**Kick-off: flip stop for fence track**

Joinery shops and serious home woodworkers cut batches of equal boards on mitre saws. They need a length stop that slides along the fence's track, locks by hand, and flips out of the way for a trimming cut without losing its setting. A cursor shows the length on the fence's rule. We plan 1,500 a year. This version stands to the left of the blade.

**It must fit**
- T-slot track, level with the fence's top: slot 19.05 mm wide and 9.5 mm deep, undercut 23.5 mm wide, lips 5 to 6.3 mm thick.
- Fence front face 19 mm from the slot's centre line; fence top 60 mm above the table.
- Stick-on rule, 0.3 mm thick, on the fence's top behind the slot, its marks about 24 mm from the slot's centre line.

**It must do**
- Stop boards from 15 mm thick.
- Hold 150 N along the track, either way, anywhere on the stop face, without slipping. Locking takes no tool and no more than 50 N of hand force.
- Boards pushed with 10 to 50 N against one setting agree within 0.2 mm.
- A length set by the rule is right within 0.5 mm.
- The pointer can be zeroed without tools, and absorbs a rule stuck on 3 mm out of place either way. Boards are sometimes stopped on the other side too, and the pointer must reach that zero.
- The stop swings up at least 90 degrees, stays where it is left, and still does so without rattle after 50,000 flips.
- Users can bolt on their own wooden facing with an M6 bolt.

**Limits**
- At most 400 g, since it is often taken off and carried.
- At most 110 mm of track, with any handle parked.
- Wood dust, dry workshop, bare hands.

Processes and suppliers are open.

---

The hard load is a board driven into the stop. The fence is 60 mm high and the board may be only 15 mm thick, so the stop has to hang well below the track while everything that holds it sits on top. I let the arm end 53 mm below the track, 7 mm above the table, which leaves 7 mm of a thin board to meet it above the 1 mm edge chamfer. The pivot needs room over the track, so I put it 9 mm up. The arm's outermost lower corner is then 62 mm below the pivot and 36 mm in front of it, 71.7 mm away. 150 N there makes about 10.7 N·m, and I size the pivot for that.

**Which way the arm folds**

The arm could swing in the plane of the fence, on a pivot square to it. Then the board's push tries to turn the arm: 150 N at 62 mm is 9.3 N·m about the hinge, and a latch must resist it every time. With the pivot parallel to the track, the push runs along the axis and can't fold the arm. I choose that. The arm needs no latch; it rests against the fence, within about one degree of plumb.

The arm is a 16 x 14 mm bar, 86 mm long, with a lug reaching back over the track to the pivot. Raised, it turns about 129 degrees from plumb before its heel meets the cursor plate. A 6.5 mm cross hole takes the user's M6 bolt.

**A pivot that neither rattles nor binds**

The simple pivot is an M6 screw through the arm. Its 4.8 mm core would see 10,700 / 10.9 = 980 MPa in bending, before any tightening, and the screw's torque would decide how stiffly the arm turns. So the screw only clamps. It squeezes a steel sleeve solid onto the body, and the arm turns on the sleeve.

At 8 N·m the M6 screw pulls 8,000 / (0.2 x 6) = 6.7 kN. The sleeve is 9.97 mm outside and 6.2 mm inside. The board's moment gives 10,700 / 83 = 129 MPa and the clamp load 6,670 / 48 = 139 MPa, together 268 MPa against about 410 MPa of yield. A 14 mm foot spreads the load in the body's seat and stays shut up to about 13.6 N·m.

A wave washer and a nylon thrust washer sit between foot and arm. Pressed from 1.0 to 0.7 mm, the wave washer gives an estimated 60 N, which removes the end play. With friction as low as 0.1, the arm is held by 60 x 0.1 x (5.6 + 5.5) = 67 N·mm; its own 60 g at 29 mm makes 17 N·mm. The body's end stands 0.1 mm behind the arm and backs it before the washer is flat.

**Gripping the lips**

A T-shaped slider under the lips, drawn up by a stud through the body, pinches the track. 150 N at a friction of 0.2 needs 750 N of clamp, or 0.9 N·m on an M6 thread. A 30 mm round knob would need 60 N at its rim, over the limit. A lever gripped at 40 mm with 40 N gives 1.6 N·m and 1.3 kN, so 267 N of friction under the body alone. I buy an adjustable lever: lifted, its handle turns free and can be parked at any convenient angle. Its 47 mm reach stops 1.5 mm short of the arm and passes over the thumb screws.

The slider's neck is 4.5 mm high, lower than the thinnest lip, so the body always lands on the track before it could land on the neck. The flange is 3 mm thick and still fits under 6.3 mm lips.

For squareness, a guide tongue 18.95 mm wide sits under the pivot end, and the slider's stud runs in a close 6.1 mm hole 48.5 mm from that end. Tongue and slider together let the body skew by 0.2 mm in 46.5 mm, a quarter of a degree.

**The cursor**

The rule lies behind the slot, so the body gets a ledge on that side, with a long slot. Two thumb screws hang the cursor plate below it, 0.5 mm over the track. Two screws keep the plate square; one would let it turn until it rubs on the body. The ledge is level with the body's top, so that no wall stands beside the knobs. That leaves 18 mm to fill. One stepped plate would start as 18 mm bar and lose 8 mm over 27 mm of its length; I use a plain 8 mm spacer and a 10 mm cursor plate instead.

The plate slides 21.6 mm between the slot's ends. The pointer needs 20 mm of that: 14 mm from face to face of the arm, and 3 mm past each for a rule stuck on out of place. A slot centred in the ledge would leave only 2.1 mm past the inner face, so it runs 1.5 mm further at the end away from the arm. The pointer is the bottom 2.5 mm of the plate, close to the rule, and a recess thins the plate above it against shadow and parallax. Acetal collars under the brass knobs spare the ledge's finish.

**Making 1,500 a year**

Body, arm and both plates are 6061-T6, milled, tumbled and black anodised. In steel the body alone would weigh about 410 g. Casting dies are hard to justify at this volume, and the tongue and pivot seat would need machining anyway. Milling asks for round pocket corners. The arm's bore and thrust face are cut in one set-up. Sleeve length, seat depth and arm thickness are each held to 0.02 mm, so that the 0.1 mm gap can't close.

The slider is sawn from an extruded 6063-T6 T-section, drilled and tapped. Sleeve, knobs and collars are turned from bar. Lever, pivot screw, studs and washers are bought, and every thread that the shop cuts is M6.

Assembly starts with the thumb screws: a stud is run home in each knob with thread locker, and a collar slipped on. Both plates are held under the ledge and the thumb screws run down. The sleeve goes into its seat, greased, then wave washer, thrust washer, arm, plain washer and pivot screw. Last come the lever, with its washer, and the slider from below.

**Against the brief**

- Track fit: met with the fixed tongue, to be tested with the adjustable one. At the widest tolerance, with anodising, the fixed tongue could grow 0.05 mm and leave only 0.05 mm of play. Under 6.3 mm lips the slackened slider has only 0.2 mm to drop, so dust there can make it drag. A trial with wood dust must show whether the flange has to be thinner.
- Fence and rule: met. The plumb arm stands 20 - 19 = 1 mm off the fence's face. The clamped cursor clears the rule by 0.5 - 0.3 = 0.2 mm, and its pointer ends 0.7 mm short of the middle of the marks.
- Boards from 15 mm: met, with 7 mm of overlap.
- 150 N without slipping: missed. By calculation the stop holds against sliding, which needs a friction of only 0.11, but not against turning. Tipping is 150 x 53 = 8.0 N·m, against 1,333 x 10.8 = 14.4 N·m of hold-down at the worse end. The weak spot is the arm's lug, with 2 mm of wall round the bore and 1 mm at its chamfered ends. I estimate about 200 MPa at the bore's edge, not far below yield, so this is to be tested. 200 N would bring it to about 267 MPa, practically yield, and the sleeve's foot begins to lift at 190 N; before I allow that much, the lug needs a thicker wall and the sleeve a wider foot. A hard push may also turn the body through the tongue's play: at the arm's outer edge 150 x 36 = 5.4 N·m meets only about 267 x 13 = 3.5 N·m of friction beside the slot. The tongue must become adjustable, to bear on both walls of the slot without play. How it is widened, and how it keeps its setting, has to be worked out; it may be as high as the slider's neck, 4.5 mm. The body may slide more stiffly, and its hold against turning is to be tested.
- Hand force of 50 N: met, with 40 N.
- 0.2 mm between boards: to be tested. The sleeve's play lets the arm's tip lean by about 0.1 mm, but always the same way. I estimate a spread of 0.1 mm between 10 and 50 N.
- 0.5 mm by the rule: missed with the fixed tongue, unless the user presses the body against one side of the slot while locking. A quarter of a degree moves the reading about 0.22 mm against the middle of the stop face, and swinging from one extreme to the other uses about 0.44 mm, which leaves only 0.06 mm for reading the rule. To be tested with the adjustable tongue.
- Zeroing: met on the main face, with 3.9 mm to spare at the tighter end. On the other face the pointer reaches its zero with 2.1 + 1.5 = 3.6 mm to spare, but there it stands at the ledge's edge and is read at a slant. A rule 3 mm out that way puts the pointer about 3 mm under the ledge, where reading it is to be tested.
- Swing of 90 degrees: met, at about 129, or about 114 with the cursor at the outer end of its travel, where the heel meets the spacer first. With the pointer on the main face, the heel lands at about 138, on the thin rail beside the window. I estimate 110 MPa there for 50 N at the arm's tip, to be tested.
- Stays where left: met by calculation, 67 against 17 N·mm. The other 50 N·mm carry about 150 g of wooden facing and bolt, centred on the cross hole 34 mm from the pivot.
- 50,000 flips: to be tested. Wear of 0.05 mm would cost a sixth of the washer's force.
- M6 facing bolt: met, with the 6.5 mm hole.
- 400 g: met, at about 336 g.
- 110 mm of track: met, at 94 mm with the cursor fully out and the lever parked.
- Bare hands: met, with 0.7 to 1 mm chamfers on most outer edges of body, plates and arm. Tumbling blunts the rest, and the slider's sawn ends have to be deburred.
- Wood dust in the greased pivot: to be tested, as part of the 50,000 flips.

The model below still has the fixed tongue. I won't release the body for milling until that is changed.

design.py (build123d, millimetres) builds the pieces and their assembly, and ends with product, the parts list, where each made piece names the folder of its shop programs. Its other words: bodies: what moves as one, the first standing still; joins: how the copies of a body hold; joints: a tree, each at 0 in the pose drawn; after: joints that move first; holds_by: the pair that keeps a setting, or hand, or load; stops: copies that meet at the end of a range; order: each copy with the way it comes from, and how far; show: about six seconds of the product at work; stands: false if it is held, hung or bolted down; mounted: what a wall, door or bench holds; comes_out: pulls right out; carries: the load of its use; yearly: how many are made in a year; spec: the ratings, loads, sizes and flows of such a product; tolerances: datums, sizes and fits that matter, by piece.

FILE: design.py
from math import cos, pi, radians, sin, tan

from build123d import *


# The track runs along x. x = 0 is the body's pivot face and y = 0 the middle of the slot; the body's heights count from its sole.
THREAD, PITCH = 6, 1  # M6 throughout
CORE, CLEAR_D, MOUTH_D = THREAD - PITCH, 6.6, 7  # mouths that are only deburred are drawn sharp
DRILL_POINT = 140
TAP_LEAD, DRILL_PAST = 2.5 * PITCH, 4 * PITCH  # tap and drill go so far past the last full turn of a thread
CORNER_R, EDGE = 2.5, 0.7

# Slider and tongue, for 30 mm mitre track with a 3/4 x 3/8 inch T-slot: 19.05 wide, 23.5 in the undercut, 9.5 deep, lips 5 to 6.3 thick
NECK_W, NECK_H = 18.85, 4.5
FLANGE_W, FLANGE_H = 23, 3
LIP_T = 5  # even the thinnest lips are thicker than the neck is high, so the clamp squeezes them
SLIDER_L = 32
SLIDER_R = 0.4  # an extrusion has round corners
TONGUE_L, TONGUE_W, TONGUE_H, TONGUE_R = 16, 18.95, 2, 2

# Spacer plate and cursor plate, from the middle between their studs
PLATE_W, PLATE_GAP = 16, 0.3
STUD_PITCH = 22.5
STUDS = [(-STUD_PITCH / 2, 0), (STUD_PITCH / 2, 0)]
SPACER_L, SPACER_T = 44, 8
CURSOR_L, CURSOR_T = 71, 10
RULE_GAP = 0.5  # the cursor plate clears a stick-on rule
WINDOW_X, WINDOW_L, WINDOW_W, WINDOW_R = -32.5, 26, 9, 2
RECESS_D, RECESS_DEPTH = 28, 5
POINTER_X, POINTER_W, POINTER_L, POINTER_T, POINTER_LAND = -38, 5, 3.5, 2.5, 0.3

# Body
BODY_L, BLOCK_W, LEDGE_T = 60, 32, 8
LEDGE_W, LEDGE_Z = PLATE_W + PLATE_GAP, RULE_GAP + CURSOR_T + SPACER_T
BODY_H = LEDGE_Z + LEDGE_T
SLOT_Y = -BLOCK_W / 2 - PLATE_GAP - PLATE_W / 2
SLOT_CENTRES, SLOT_X = 43.5, BODY_L / 2 + 0.75  # 1.5 mm further away from the arm, so that the pointer has 3 mm to spare past both its faces
POCKET_L, POCKET_W = 9.5, 16
POCKET_DEPTH = 13  # the pivot's thread runs through into the pocket, where its screw ends
CLAMP_X = 48.5
CLAMP_D = 6.1  # close on the stud, so that slider and tongue keep the body square
CLAMP_SEAT_D, CLAMP_SEAT = 12.5, 1.5  # sinks the lever's washer, so that the stud fills the slider's thread
SPARE_X, SPARE_PITCH = 35, 16
SPARE_HOLES = [(SPARE_X, -SPARE_PITCH / 2), (SPARE_X, SPARE_PITCH / 2)]
SPARE_THREAD = 9  # the two empty holes in the sole are blind and tapped
PIVOT_Z = 9
SOLE_RUNOUT_Y, LEDGE_RUNOUT_Y, RUNOUT_R = 13, -18, 2  # the chamfers run out short of tongue and block

# Stop arm, from its pivot
ARM_T, ARM_EDGE = 14, 1
ARM_GAP = 0.1  # to the body, which backs the arm before the wave washer is flat
PIVOT_BORE = 10  # reamed
BAR_L, BAR_W, BAR_TOP, BAR_OFFSET = 86, 16, 24, 20
BAR_MIDDLE = (BAR_OFFSET + BAR_W / 2, BAR_TOP - BAR_L / 2)
LUG_R, ROOT_R = 7, 3.5
CROSS_HOLE_D = 6.5

# Pivot: the screw, at 8 N m, clamps washer and sleeve solid on the body. The arm turns on the greased sleeve, which bears the board's leverage.
JOURNAL_D = PIVOT_BORE - 0.03  # the anodising in the bore takes up half of this play
SLEEVE_BORE, FOOT_D, FOOT_T, SLEEVE_EDGE, SLEEVE_ROOT_R = 6.2, 14, 2.5, 0.3, 0.4
RING_BORE, RING_D, THRUST_T = 10.5, 14, 1  # wave washer and thrust washer, between the sleeve's foot and the arm
WAVES, WAVE_T, WAVE_FREE, WAVE_FITTED = 3, 0.3, 1, 0.7  # about 60 N, which takes up the end play and holds the arm where it is left
SLEEVE_L = FOOT_T + WAVE_FITTED + THRUST_T + ARM_T
SEAT_D, SEAT_DEPTH = FOOT_D + 0.5, SLEEVE_L - ARM_T - ARM_GAP  # in the body's end

# Thumb screws
KNOB_D, KNOB_H, KNOB_EDGE = 15, 10, 0.4
KNURL_TEETH, KNURL_ROWS, KNURL_ROOT_D = 45, 6, 14.2  # rolled diamond knurl, DIN 82 RGE 1
KNURL_PITCH = KNOB_H / KNURL_ROWS
SPIGOT_D, SPIGOT_H, COLLAR_BORE = 10, 5, 10.2  # the spigot lengthens the thread and centres the collar
COLLAR_H, COLLAR_EDGE = 5.5, 0.3
STUD_L, KNOB_THREAD = 35, 9  # the stud is run home against the thread's end, which keeps its tip inside the cursor plate

# Standard parts
SCREW_L = 35
HEAD_D, HEAD_H, HEAD_EDGE, KEY, KEY_DEPTH, TIP_EDGE = 10, 6, 0.5, 5, 3.3, 0.6
HEAD_GROOVES, HEAD_GROOVE, HEAD_BAND = 48, 0.15, 1.5  # the head's straight knurl, over a plain band
WASHER_BORE, WASHER_D, WASHER_T = 6.4, 12, 1.6

# Bought clamping lever, from the face that bears on its washer
LEVER_STUD_L, INSERT_D, INSERT_H, HUB_Z, LEVER_LIFT, LEVER_PLAY = 35, 10, 10, 4, 3.5, 0.1
RETAINER_D, RETAINER_HEAD_D, RETAINER_HEAD_H, RETAINER_KEY, RETAINER_Z = 4, 8, 2.5, 3, 20
HUB_D, CAP_Z, CAP_D, LEVER_H = 13, 15, 14.5, 21
GRIP_L, GRIP_W, GRIP_RISE, GRIP_R = 47, 8, 11.5, 0.8  # its tip swings clear of the raised arm
GRIP_ROOT_T, GRIP_NECK_T, PAD_T, PAD_X = 8.5, 6, 7.5, 38
CHANNEL_L, CHANNEL_W, GRIP_WALL = 28.5, 4, 2.5

ARM_SWING, LEVER_TURN = 5, -5
SLIDER_TURN = 83
PLATES_X = SLOT_X + (SLOT_CENTRES - STUD_PITCH) / 2
KNOBS_X = [PLATES_X + x for x, _ in STUDS]
ARM_OUT = -ARM_GAP - ARM_T
AXIS_Z = (BAR_L - BAR_TOP - CORNER_R) * cos(radians(ARM_SWING)) - (BAR_OFFSET + CORNER_R) * sin(radians(ARM_SWING)) + CORNER_R
SOLE_Z = AXIS_Z - PIVOT_Z
CURSOR_Z, TOP_Z = SOLE_Z + RULE_GAP, SOLE_Z + BODY_H
KNOB_Z, LEVER_Z = TOP_Z + COLLAR_H, TOP_Z - CLAMP_SEAT + WASHER_T

UP = (Align.CENTER, Align.CENTER, Align.MIN)
DOWN = (Align.CENTER, Align.CENTER, Align.MAX)


def rims(part, axis=Axis.Z):
    """The edges of both end faces."""
    levels = part.edges().group_by(axis)
    return levels[0] + levels[-1]


def plate(length, width, thickness):
    """A plate on z = 0 with round corners and chamfered edges."""
    with BuildPart() as slab:
        with BuildSketch():
            RectangleRounded(length, width, CORNER_R)
        extrude(amount=thickness)
        chamfer(rims(slab), EDGE)
    return slab.part


def blind_thread(thread_depth):
    """The room of a countersunk, drilled and tapped hole, up from z = 0."""
    drill_depth, point = thread_depth + DRILL_PAST, CORE / 2 / tan(radians(DRILL_POINT / 2))
    with BuildPart() as room:
        with BuildSketch(Plane.XZ):
            Polygon((0, 0), (MOUTH_D / 2, 0), (THREAD / 2, (MOUTH_D - THREAD) / 2), (THREAD / 2, thread_depth),
                    (CORE / 2, thread_depth), (CORE / 2, drill_depth), (0, drill_depth + point), align=None)
        revolve(axis=Axis.Z)
    return room.part


def make_body():
    block = plate(BODY_L, BLOCK_W, LEDGE_Z + LEDGE_T / 2)
    top = plate(BODY_L, BLOCK_W + LEDGE_W, LEDGE_T)
    spare_hole = blind_thread(SPARE_THREAD)
    with BuildPart() as body:
        add(Pos(BODY_L / 2, 0) * block)
        add(Pos(BODY_L / 2, -LEDGE_W / 2, LEDGE_Z) * top)
        # run-outs of the chamfers
        Box(TONGUE_L, 2 * SOLE_RUNOUT_Y, EDGE, align=(Align.MIN, Align.CENTER, Align.MIN))
        with Locations((0, 0, LEDGE_Z)):
            Box(BODY_L, -LEDGE_RUNOUT_Y, EDGE, align=(Align.MIN, Align.MAX, Align.MIN))
        with Locations((-RUNOUT_R, SOLE_RUNOUT_Y, 0), (-RUNOUT_R, -SOLE_RUNOUT_Y, 0),
                       (-RUNOUT_R, LEDGE_RUNOUT_Y, LEDGE_Z), (BODY_L + RUNOUT_R, LEDGE_RUNOUT_Y, LEDGE_Z)):
            Cone(RUNOUT_R + EDGE, 0, RUNOUT_R + EDGE, rotation=(0, 0, 90), align=UP, mode=Mode.SUBTRACT)
        # guide tongue, whose round corners lead it into the track
        with BuildSketch():
            RectangleRounded(TONGUE_L, TONGUE_W, TONGUE_R, align=(Align.MIN, Align.CENTER))
        extrude(amount=-TONGUE_H)
        # slot for the thumb screws
        with BuildSketch(Plane.XY.offset(LEDGE_Z)), Locations((SLOT_X, SLOT_Y)):
            SlotCenterToCenter(SLOT_CENTRES, CLEAR_D)
        extrude(amount=LEDGE_T, mode=Mode.SUBTRACT)
        # pocket, and the pivot's seat and thread
        with BuildSketch(), Locations((TONGUE_L + POCKET_L / 2, 0)):
            RectangleRounded(POCKET_L, POCKET_W, CORNER_R)
        extrude(amount=POCKET_DEPTH, mode=Mode.SUBTRACT)
        with Locations(Location((0, 0, PIVOT_Z), (0, -90, 0))):
            CounterBoreHole(THREAD / 2, SEAT_D / 2, SEAT_DEPTH, TONGUE_L + POCKET_L / 2)
        # hole for the lever's stud, and the spare threads
        with Locations((CLAMP_X, 0, BODY_H)):
            CounterBoreHole(CLAMP_D / 2, CLAMP_SEAT_D / 2, CLAMP_SEAT)
        with Locations(*SPARE_HOLES):
            add(spare_hole, mode=Mode.SUBTRACT)
    return body.part


def make_spacer_plate():
    blank = plate(SPACER_L, PLATE_W, SPACER_T)
    with BuildPart() as spacer:
        add(blank)
        with Locations(*STUDS):
            Hole(CLEAR_D / 2)
    return spacer.part


def make_cursor_plate():
    blank = plate(CURSOR_L, PLATE_W, CURSOR_T)
    with BuildPart() as cursor:
        add(Pos((SPACER_L - CURSOR_L) / 2, 0) * blank)
        with Locations((WINDOW_X, 0, CURSOR_T)):
            Hole(RECESS_D / 2, RECESS_DEPTH)
        # window, with the pointer low down, close to the track's rule
        with BuildSketch() as window:
            with Locations((WINDOW_X, 0)):
                Rectangle(WINDOW_L, WINDOW_W)
            with Locations((POINTER_X, WINDOW_W / 2)):
                Polygon((POINTER_W / 2, 0), (-POINTER_W / 2, 0), (-POINTER_LAND / 2, -POINTER_L), (POINTER_LAND / 2, -POINTER_L),
                        align=None, mode=Mode.SUBTRACT)
            rows = window.vertices().group_by(Axis.Y)
            fillet(rows[0] + rows[-1], WINDOW_R)
        extrude(amount=CURSOR_T, mode=Mode.SUBTRACT)
        with BuildSketch(Plane.XY.offset(POINTER_T)), Locations((WINDOW_X, 0)):
            RectangleRounded(WINDOW_L, WINDOW_W, WINDOW_R)
        extrude(amount=CURSOR_T, mode=Mode.SUBTRACT)
        with Locations(*STUDS), Locations(Rot(X=180)):
            CounterSinkHole(THREAD / 2, MOUTH_D / 2, counter_sink_angle=90)
    return cursor.part


def make_stop_arm():
    with BuildPart() as arm:
        with BuildSketch(Plane.YZ) as outline:
            with Locations(BAR_MIDDLE):
                RectangleRounded(BAR_W, BAR_L, CORNER_R)
            Circle(LUG_R)
            Rectangle(BAR_OFFSET, 2 * LUG_R, align=(Align.MIN, Align.CENTER))
            fillet(outline.vertices().sort_by_distance((BAR_OFFSET, 0))[:2], ROOT_R)
        extrude(amount=-ARM_T)
        chamfer(rims(arm, Axis.X), ARM_EDGE)
        with Locations(Plane.YZ):
            Hole(PIVOT_BORE / 2)
            with Locations(BAR_MIDDLE):
                Hole(CROSS_HOLE_D / 2)
    return arm.part


def make_pivot_sleeve():
    with BuildPart() as sleeve:
        Cylinder(FOOT_D / 2, FOOT_T, align=UP)
        Cylinder(JOURNAL_D / 2, SLEEVE_L, align=UP)
        fillet(sleeve.edges().filter_by_position(Axis.Z, FOOT_T, FOOT_T).sort_by(SortBy.RADIUS)[0], SLEEVE_ROOT_R)
        chamfer(rims(sleeve), SLEEVE_EDGE)
        Hole(SLEEVE_BORE / 2)
    return sleeve.part


def make_slider():
    with BuildPart() as slider:
        with BuildSketch(Plane.YZ) as tee:
            Rectangle(FLANGE_W, FLANGE_H, align=(Align.CENTER, Align.MAX))
            Rectangle(NECK_W, NECK_H, align=(Align.CENTER, Align.MIN))
            fillet(tee.vertices(), SLIDER_R)
        extrude(amount=SLIDER_L / 2, both=True)
        with Locations(Pos(0, 0, NECK_H), Location((0, 0, -FLANGE_H), (180, 0, 0))):
            CounterSinkHole(THREAD / 2, MOUTH_D / 2, counter_sink_angle=90)
    return slider.part


def diamond():
    """One point of the knurl, on the x axis."""
    across, along = 0.48 * pi * KNURL_ROOT_D / KNURL_TEETH, 0.48 * KNURL_PITCH
    with BuildPart() as pyramid:
        with BuildSketch(Plane.YZ.offset(KNURL_ROOT_D / 2 * cos(pi / KNURL_TEETH))) as base:
            Polygon((across, 0), (0, along), (-across, 0), (0, -along))
        loft([base.sketch.face(), Vertex(KNOB_D / 2, 0, 0)], ruled=True)  # its flanks are really those of crossing helical grooves
    return pyramid.part


def make_knob():
    thread, point = blind_thread(KNOB_THREAD), diamond()
    rows = [Location((0, 0, k * KNURL_PITCH / 2), (0, 0, k * 180 / KNURL_TEETH)) for k in range(1, 2 * KNURL_ROWS)]
    with BuildPart() as knob:
        Cylinder(KNURL_ROOT_D / 2, KNOB_H, align=UP)
        Cylinder(SPIGOT_D / 2, SPIGOT_H, align=DOWN)
        chamfer(knob.edges().sort_by(Axis.Z)[0], KNOB_EDGE)
        add(Pos(0, 0, -SPIGOT_H) * thread, mode=Mode.SUBTRACT)
        with Locations(*rows), PolarLocations(0, KNURL_TEETH, start_angle=180):
            add(point)
    return knob.part


def make_collar():
    with BuildPart() as collar:
        Cylinder(KNOB_D / 2, COLLAR_H, align=UP)
        Hole(COLLAR_BORE / 2)
        chamfer(rims(collar), COLLAR_EDGE)
    return collar.part


def make_stud(length=STUD_L):
    with BuildPart() as stud:
        Cylinder(THREAD / 2, length, align=DOWN)
        chamfer(stud.edges().sort_by(Axis.Z)[0], TIP_EDGE)
    return stud.part


def make_pivot_screw():
    shank = make_stud(SCREW_L)
    with BuildPart() as screw:
        Cylinder(HEAD_D / 2, HEAD_H, align=UP)
        chamfer(screw.edges().sort_by(Axis.Z)[-1], HEAD_EDGE)
        with BuildSketch(Plane.XY.offset(HEAD_BAND)), PolarLocations(HEAD_D / 2, HEAD_GROOVES):
            RegularPolygon(HEAD_GROOVE, 4)
        extrude(amount=HEAD_H, mode=Mode.SUBTRACT)
        add(shank)
        with BuildSketch(Plane.XY.offset(HEAD_H)):
            RegularPolygon(KEY / 2, 6, major_radius=False)
        extrude(amount=-KEY_DEPTH, mode=Mode.SUBTRACT)
    return screw.part


def make_washer(bore=WASHER_BORE, outside=WASHER_D, thickness=WASHER_T):
    with BuildPart() as washer:
        Cylinder(outside / 2, thickness, align=UP)
        Hole(bore / 2)
    return washer.part


def make_thrust_washer():
    return make_washer(RING_BORE, RING_D, THRUST_T)


def make_wave_washer():
    """As fitted; free, it stands WAVE_FREE high."""
    angles = [radians(a) for a in range(0, 360, 10)]
    with BuildPart() as washer:
        with BuildLine() as edges:
            for d in (RING_BORE, RING_D):
                Spline([(d / 2 * cos(a), d / 2 * sin(a), (WAVE_FITTED - WAVE_T) * sin(WAVES * a / 2) ** 2) for a in angles], periodic=True)
        add(Solid.extrude(Face.make_surface_from_curves(*edges.edges()), (0, 0, WAVE_T)))
    return washer.part


def make_lever_insert():
    """Stud, insert and retaining screw. The serrations and the spring lie inside the bought lever."""
    stud = make_stud(LEVER_STUD_L)
    with BuildPart() as insert:
        add(stud)
        Cylinder(INSERT_D / 2, INSERT_H, align=UP)
        Cylinder(RETAINER_D / 2, RETAINER_Z, align=UP)
        with BuildSketch(Plane.XY.offset(RETAINER_Z)):
            Circle(RETAINER_HEAD_D / 2)
        extrude(amount=-RETAINER_HEAD_H)
        with BuildSketch(Plane.XY.offset(RETAINER_Z)):
            RegularPolygon(RETAINER_KEY / 2, 6, major_radius=False)
        extrude(amount=-RETAINER_KEY / 2, mode=Mode.SUBTRACT)
    return insert.part


def make_lever_handle():
    side = Plane.XZ.shift_origin((0, 0, LEVER_H)).rotated((0, -GRIP_RISE, 0))  # its x runs up the back of the grip
    with BuildPart() as handle:
        # hub
        with Locations((0, 0, CAP_Z)):
            Cylinder(CAP_D / 2, LEVER_H, align=UP)
        split(bisect_by=Plane(side.origin, z_dir=side.y_dir), keep=Keep.BOTTOM)
        fillet(handle.edges().filter_by(GeomType.LINE, reverse=True), EDGE)
        with Locations((0, 0, HUB_Z)):
            Cylinder(HUB_D / 2, CAP_Z - HUB_Z, align=UP)
        # grip, hollow underneath, with a pad at its tip
        with BuildPart() as grip:
            with BuildSketch(side):
                Polygon((0, 0), (0, -GRIP_ROOT_T), (PAD_X - 1, -GRIP_NECK_T), (PAD_X, -PAD_T), (GRIP_L - 0.5, -PAD_T),
                        (GRIP_L, -PAD_T / 2), (GRIP_L, 0), align=None)
            extrude(amount=GRIP_W / 2, both=True)
            fillet(grip.edges(), GRIP_R)
            with BuildSketch(side), Locations((CAP_D / 2, -GRIP_WALL)):
                Rectangle(CHANNEL_L, GRIP_ROOT_T, align=(Align.MIN, Align.MAX))
            extrude(amount=CHANNEL_W / 2, both=True, mode=Mode.SUBTRACT)
        Cylinder(INSERT_D / 2 + LEVER_PLAY, INSERT_H, align=UP, mode=Mode.SUBTRACT)
        with Locations((0, 0, RETAINER_Z)):
            CounterBoreHole(RETAINER_D / 2 + LEVER_PLAY, RETAINER_HEAD_D / 2 + LEVER_PLAY, RETAINER_HEAD_H + LEVER_LIFT)
    return handle.part


if __name__ == "__main__":
    knob, collar, stud, washer = make_knob(), make_collar(), make_stud(), make_washer()
    assembly = Compound(children=[
        Location((0, 0, SOLE_Z)) * make_body(),  # Body-1
        Location((PLATES_X, SLOT_Y, CURSOR_Z + CURSOR_T)) * make_spacer_plate(),  # Spacer plate-1
        Location((PLATES_X, SLOT_Y, CURSOR_Z)) * make_cursor_plate(),  # Cursor plate-1
        *[Location((x, SLOT_Y, TOP_Z)) * collar for x in KNOBS_X],  # Collar
        *[Location((x, SLOT_Y, KNOB_Z)) * knob for x in KNOBS_X],  # Knob
        *[Location((x, SLOT_Y, KNOB_Z - SPIGOT_H + KNOB_THREAD)) * stud for x in KNOBS_X],  # Knob stud, thread lock
        Location((-ARM_GAP, 0, AXIS_Z), (ARM_SWING, 0, 0)) * make_stop_arm(),  # Stop arm-1
        Location((ARM_OUT - WASHER_T, 0, AXIS_Z), (0, -90, 0)) * make_pivot_screw(),  # Pivot screw-1
        Location((ARM_OUT, 0, AXIS_Z), (0, -90, 0)) * washer,  # Washer-1
        Location((-ARM_GAP, 0, AXIS_Z), (0, 90, 0)) * make_thrust_washer(),  # Thrust washer-1
        Location((SEAT_DEPTH - FOOT_T, 0, AXIS_Z), (0, -90, 0)) * make_wave_washer(),  # Wave washer-1
        Location((SEAT_DEPTH, 0, AXIS_Z), (0, -90, 0)) * make_pivot_sleeve(),  # Pivot sleeve-1
        Location((CLAMP_X, 0, TOP_Z - CLAMP_SEAT)) * washer,  # Washer-2
        Location((CLAMP_X, 0, LEVER_Z)) * make_lever_insert(),  # Lever insert-1
        Location((CLAMP_X, 0, LEVER_Z), (0, 0, LEVER_TURN)) * make_lever_handle(),  # Lever handle-1
        Location((CLAMP_X, 0, SOLE_Z - LIP_T), (0, 0, SLIDER_TURN)) * make_slider(),  # Slider-1
    ])

BLACK = {"material": "aluminium 6061-T6", "finish": "black anodised"}
LEVER, STUD = "adjustable clamping lever M6x35", "Knob stud, thread lock"
FLIP_UNDER = -117.6  # off the fence; on it, the fence's face stops the arm about plumb
FLIP_OVER = 123.9  # with the cursor slid out, the arm's heel goes some 9 degrees further, into the recess
CURSOR_IN = (CLEAR_D - THREAD) / 2
CURSOR_OUT = STUD_PITCH - SLOT_CENTRES - CURSOR_IN
ON_STUD = {"at": [CLAMP_X, 0, TOP_Z], "axis": [0, 0, 1]}
RATED_N, BOARD_Z = 200, 10  # a board pushes on the arm's outer face, just above its tip; the inner face serves too, and the pointer reaches both

product = {
    "name": "Flip stop for a mitre-slot fence track, right hand",
    "yearly": 1500,

    "pieces": {
        "Body": {"folder": "body", **BLACK},
        "Spacer plate": {"folder": "spacer_plate", **BLACK},
        "Cursor plate": {"folder": "cursor_plate", **BLACK},
        "Stop arm": {"folder": "stop_arm", **BLACK},
        "Pivot sleeve": {"folder": "pivot_sleeve", "material": "free-cutting steel 11SMnPb30", "finish": "blackened steel"},
        "Slider": {"folder": "slider", "material": "aluminium 6063-T6", "finish": "anodised aluminium"},
        "Knob": {"folder": "knob", "material": "brass C360", "finish": "brass"},
        "Collar": {"folder": "collar", "material": "acetal (POM)", "finish": "black plastic"},
        STUD: {"bought": "ROD M6x35", "finish": "stainless steel"},
        "Pivot screw": {"bought": f"ISO4762 M6x{SCREW_L} 12.9", "material": "alloy steel 42CrMo4", "finish": "nickel"},
        "Washer": {"bought": "ISO7089 M6", "finish": "stainless steel"},
        "Thrust washer": {"bought": f"plastic washer {RING_BORE} x {RING_D} x {THRUST_T}", "material": "PA6", "finish": "black plastic"},
        "Wave washer": {"bought": f"wave washer {RING_BORE} x {RING_D} x {WAVE_T}, free height {WAVE_FREE}",
                        "material": "spring steel", "finish": "blackened steel"},
        "Lever insert": {"bought": LEVER, "material": "steel C45", "finish": "blackened steel",
                         "threads": [{"male": True, "d": THREAD, "pitch": PITCH, "from": [0, 0, 0], "to": [0, 0, -LEVER_STUD_L]}]},
        "Lever handle": {"bought": LEVER, "material": "PA6-GF30", "finish": "black plastic"},
    },

    "bodies": {
        "frame": ["Body-1"],
        "arm": ["Stop arm-1"],
        "cursor": ["Cursor plate-1", "Spacer plate-1", "Collar-1", "Collar-2"],  # the collars are loose on the knobs' spigots
        "left knob": ["Knob-1", f"{STUD}-1"],
        "right knob": ["Knob-2", f"{STUD}-2"],
        "lever": ["Lever insert-1"],
        "handle": ["Lever handle-1"],
        "slider": ["Slider-1"],
    },
    "joins": [[f"{STUD}-{n}", f"Knob-{n}", "glue"] for n in (1, 2)],  # thread locker
    "joints": [
        {"name": "flip", "type": "hinge", "on": "frame", "moves": "arm", "at": [0, 0, AXIS_Z], "axis": [1, 0, 0],
         "range": [FLIP_UNDER, FLIP_OVER], "holds_by": ["Thrust washer-1", "Stop arm-1"]},
        {"name": "zero", "type": "slide", "on": "frame", "moves": "cursor", "at": [PLATES_X, SLOT_Y, TOP_Z], "axis": [1, 0, 0],
         "range": [CURSOR_OUT, CURSOR_IN], "after": {"left knob": 180, "right knob": 180}, "holds_by": ["Collar-1", "Body-1"]},
        *[{"name": name, "type": "screw", "on": "cursor", "moves": name, "at": [x, SLOT_Y, TOP_Z], "axis": [0, 0, 1], "pitch": PITCH,
           "range": [0, 360 * CURSOR_T / PITCH], "comes_out": True} for name, x in zip(("left knob", "right knob"), KNOBS_X)],
        # on the track the slider can't turn, so the lever tightens on the lips and its thread holds it there
        {"name": "clamp", "type": "hinge", "on": "frame", "moves": "lever", **ON_STUD},
        # the handle is sprung down and drops in only from one serration to the next
        {"name": "index", "type": "turn-slide", "on": "lever", "moves": "handle", **ON_STUD,
         "range": [0, LEVER_LIFT], "after": {"index.slide": LEVER_LIFT}, "holds_by": ["Lever handle-1", "Lever insert-1"]},
        {"name": "draw", "type": "screw", "on": "lever", "moves": "slider", **ON_STUD, "pitch": PITCH,
         "range": [-360 * (NECK_H + FLANGE_H) / PITCH, 360 * (LIP_T - NECK_H) / PITCH], "comes_out": True},
    ],
    "stops": [
        {"joint": "flip", "at": FLIP_UNDER, "between": ["Stop arm-1", "Cursor plate-1"]},
        {"joint": "flip", "at": FLIP_OVER, "between": ["Stop arm-1", "Cursor plate-1"]},
        {"joint": "zero", "at": CURSOR_OUT, "between": [f"{STUD}-1", "Body-1"]},
        {"joint": "zero", "at": CURSOR_IN, "between": [f"{STUD}-2", "Body-1"]},
    ],
    "order": [
        # threads are screwed in, plates and sleeve are held by hand until then, and the pivot is greased
        {"put": ["Body-1"]},
        {"put": ["Spacer plate-1"], "from": [0, -1, 0], "travel": 25},
        {"put": ["Cursor plate-1"], "from": [0, -1, 0], "travel": 25},
        *[step for n in (1, 2) for step in (
            {"group": f"thumb screw {n}", "steps": [{"put": [f"Knob-{n}"]},
                                                    {"put": [f"{STUD}-{n}"], "from": [0, 0, -1], "travel": 15},
                                                    {"put": [f"Collar-{n}"], "from": [0, 0, -1], "travel": 35}]},
            {"put": [f"@thumb screw {n}"], "from": [0, 0, 1], "travel": 30})],
        {"put": ["Pivot sleeve-1"], "from": [-1, 0, 0], "travel": 20},
        {"put": ["Wave washer-1"], "from": [-1, 0, 0], "travel": 20},
        {"put": ["Thrust washer-1"], "from": [-1, 0, 0], "travel": 20},
        {"put": ["Stop arm-1"], "from": [-1, 0, 0], "travel": 20},
        {"put": ["Washer-1"], "from": [-1, 0, 0], "travel": 15},
        {"put": ["Pivot screw-1"], "from": [-1, 0, 0], "travel": 45},
        {"put": ["Washer-2"], "from": [0, 0, 1], "travel": 20},
        {"put": ["Lever insert-1", "Lever handle-1"], "from": [0, 0, 1], "travel": 50},
        {"put": ["Slider-1"], "from": [0, 0, -1], "travel": 15},
    ],
    "show": [
        {"move": {"draw": -SLIDER_TURN}, "seconds": 0.5},
        {"move": {"clamp": 120, "draw": -SLIDER_TURN - 120}, "seconds": 0.5},
        {"move": {"clamp": -SLIDER_TURN, "draw": 0}, "seconds": 0.7},
        # the handle is parked clear of the knobs
        {"move": {"index.slide": LEVER_LIFT}, "seconds": 0.2},
        {"move": {"index.turn": SLIDER_TURN}, "seconds": 0.4},
        {"move": {"index.slide": 0}, "seconds": 0.2},
        # the pointer is slid out from under the ledge, in line with the arm's outer face, and clamped
        {"move": {"left knob": 180, "right knob": 180}, "seconds": 0.4},
        {"move": {"zero": ARM_OUT - PLATES_X - POINTER_X}, "seconds": 0.8},
        {"move": {"left knob": 0, "right knob": 0}, "seconds": 0.4},
        # the arm flips clear and comes down plumb
        {"move": {"flip": 120}, "seconds": 1.1},
        {"move": {"flip": -ARM_SWING}, "seconds": 1.1},
    ],
    "carries": [{"on": ["Stop arm-1"], "newtons": RATED_N, "way": [1, 0, 0]}],
    "stands": False,
    "mounted": ["Body-1"],  # the user's track, clamped between body and slider, holds it
    "spec": {
        "work": [{"drive": "flip", "by": "finger", "out": "flip", "travel": 90}, {"drive": "zero", "by": "finger", "out": "zero", "travel": 20}],
        "loads": [{"on": "Stop arm-1", "newtons": RATED_N, "way": [1, 0, 0], "at": [ARM_OUT, BAR_OFFSET + BAR_W, BOARD_Z]},
                  {"on": "Stop arm-1", "newtons": RATED_N, "way": [-1, 0, 0], "at": [-ARM_GAP, BAR_OFFSET + BAR_W, BOARD_Z]},
                  {"joint": "clamp", "newtons": 40}],
    },
    "tolerances": {
        "Body": {"datums": [[BODY_L / 2, 0, 0], [0, TONGUE_W / 2, PIVOT_Z]],
                 "features": [{"at": [SEAT_DEPTH, JOURNAL_D / 2, PIVOT_Z], "place": 0.02},
                              *[{"at": [TONGUE_L / 2, y, -TONGUE_H / 2], "place": 0.02} for y in (-TONGUE_W / 2, TONGUE_W / 2)]]},
        "Stop arm": {"datums": [[0, BAR_MIDDLE[0], 0]],
                     "features": [{"at": [-ARM_T / 2, 0, 0], "size": "H7"}, {"at": [-ARM_T, BAR_MIDDLE[0], 0], "place": 0.02}]},
        "Pivot sleeve": {"datums": [[JOURNAL_D / 2, 0, 0]],
                         "features": [{"at": [JOURNAL_D / 2, 0, SLEEVE_L / 2], "size": "js7", "ra": 0.8},
                                      {"at": [(JOURNAL_D + SLEEVE_BORE) / 4, 0, SLEEVE_L], "place": 0.02}]},
    },
}
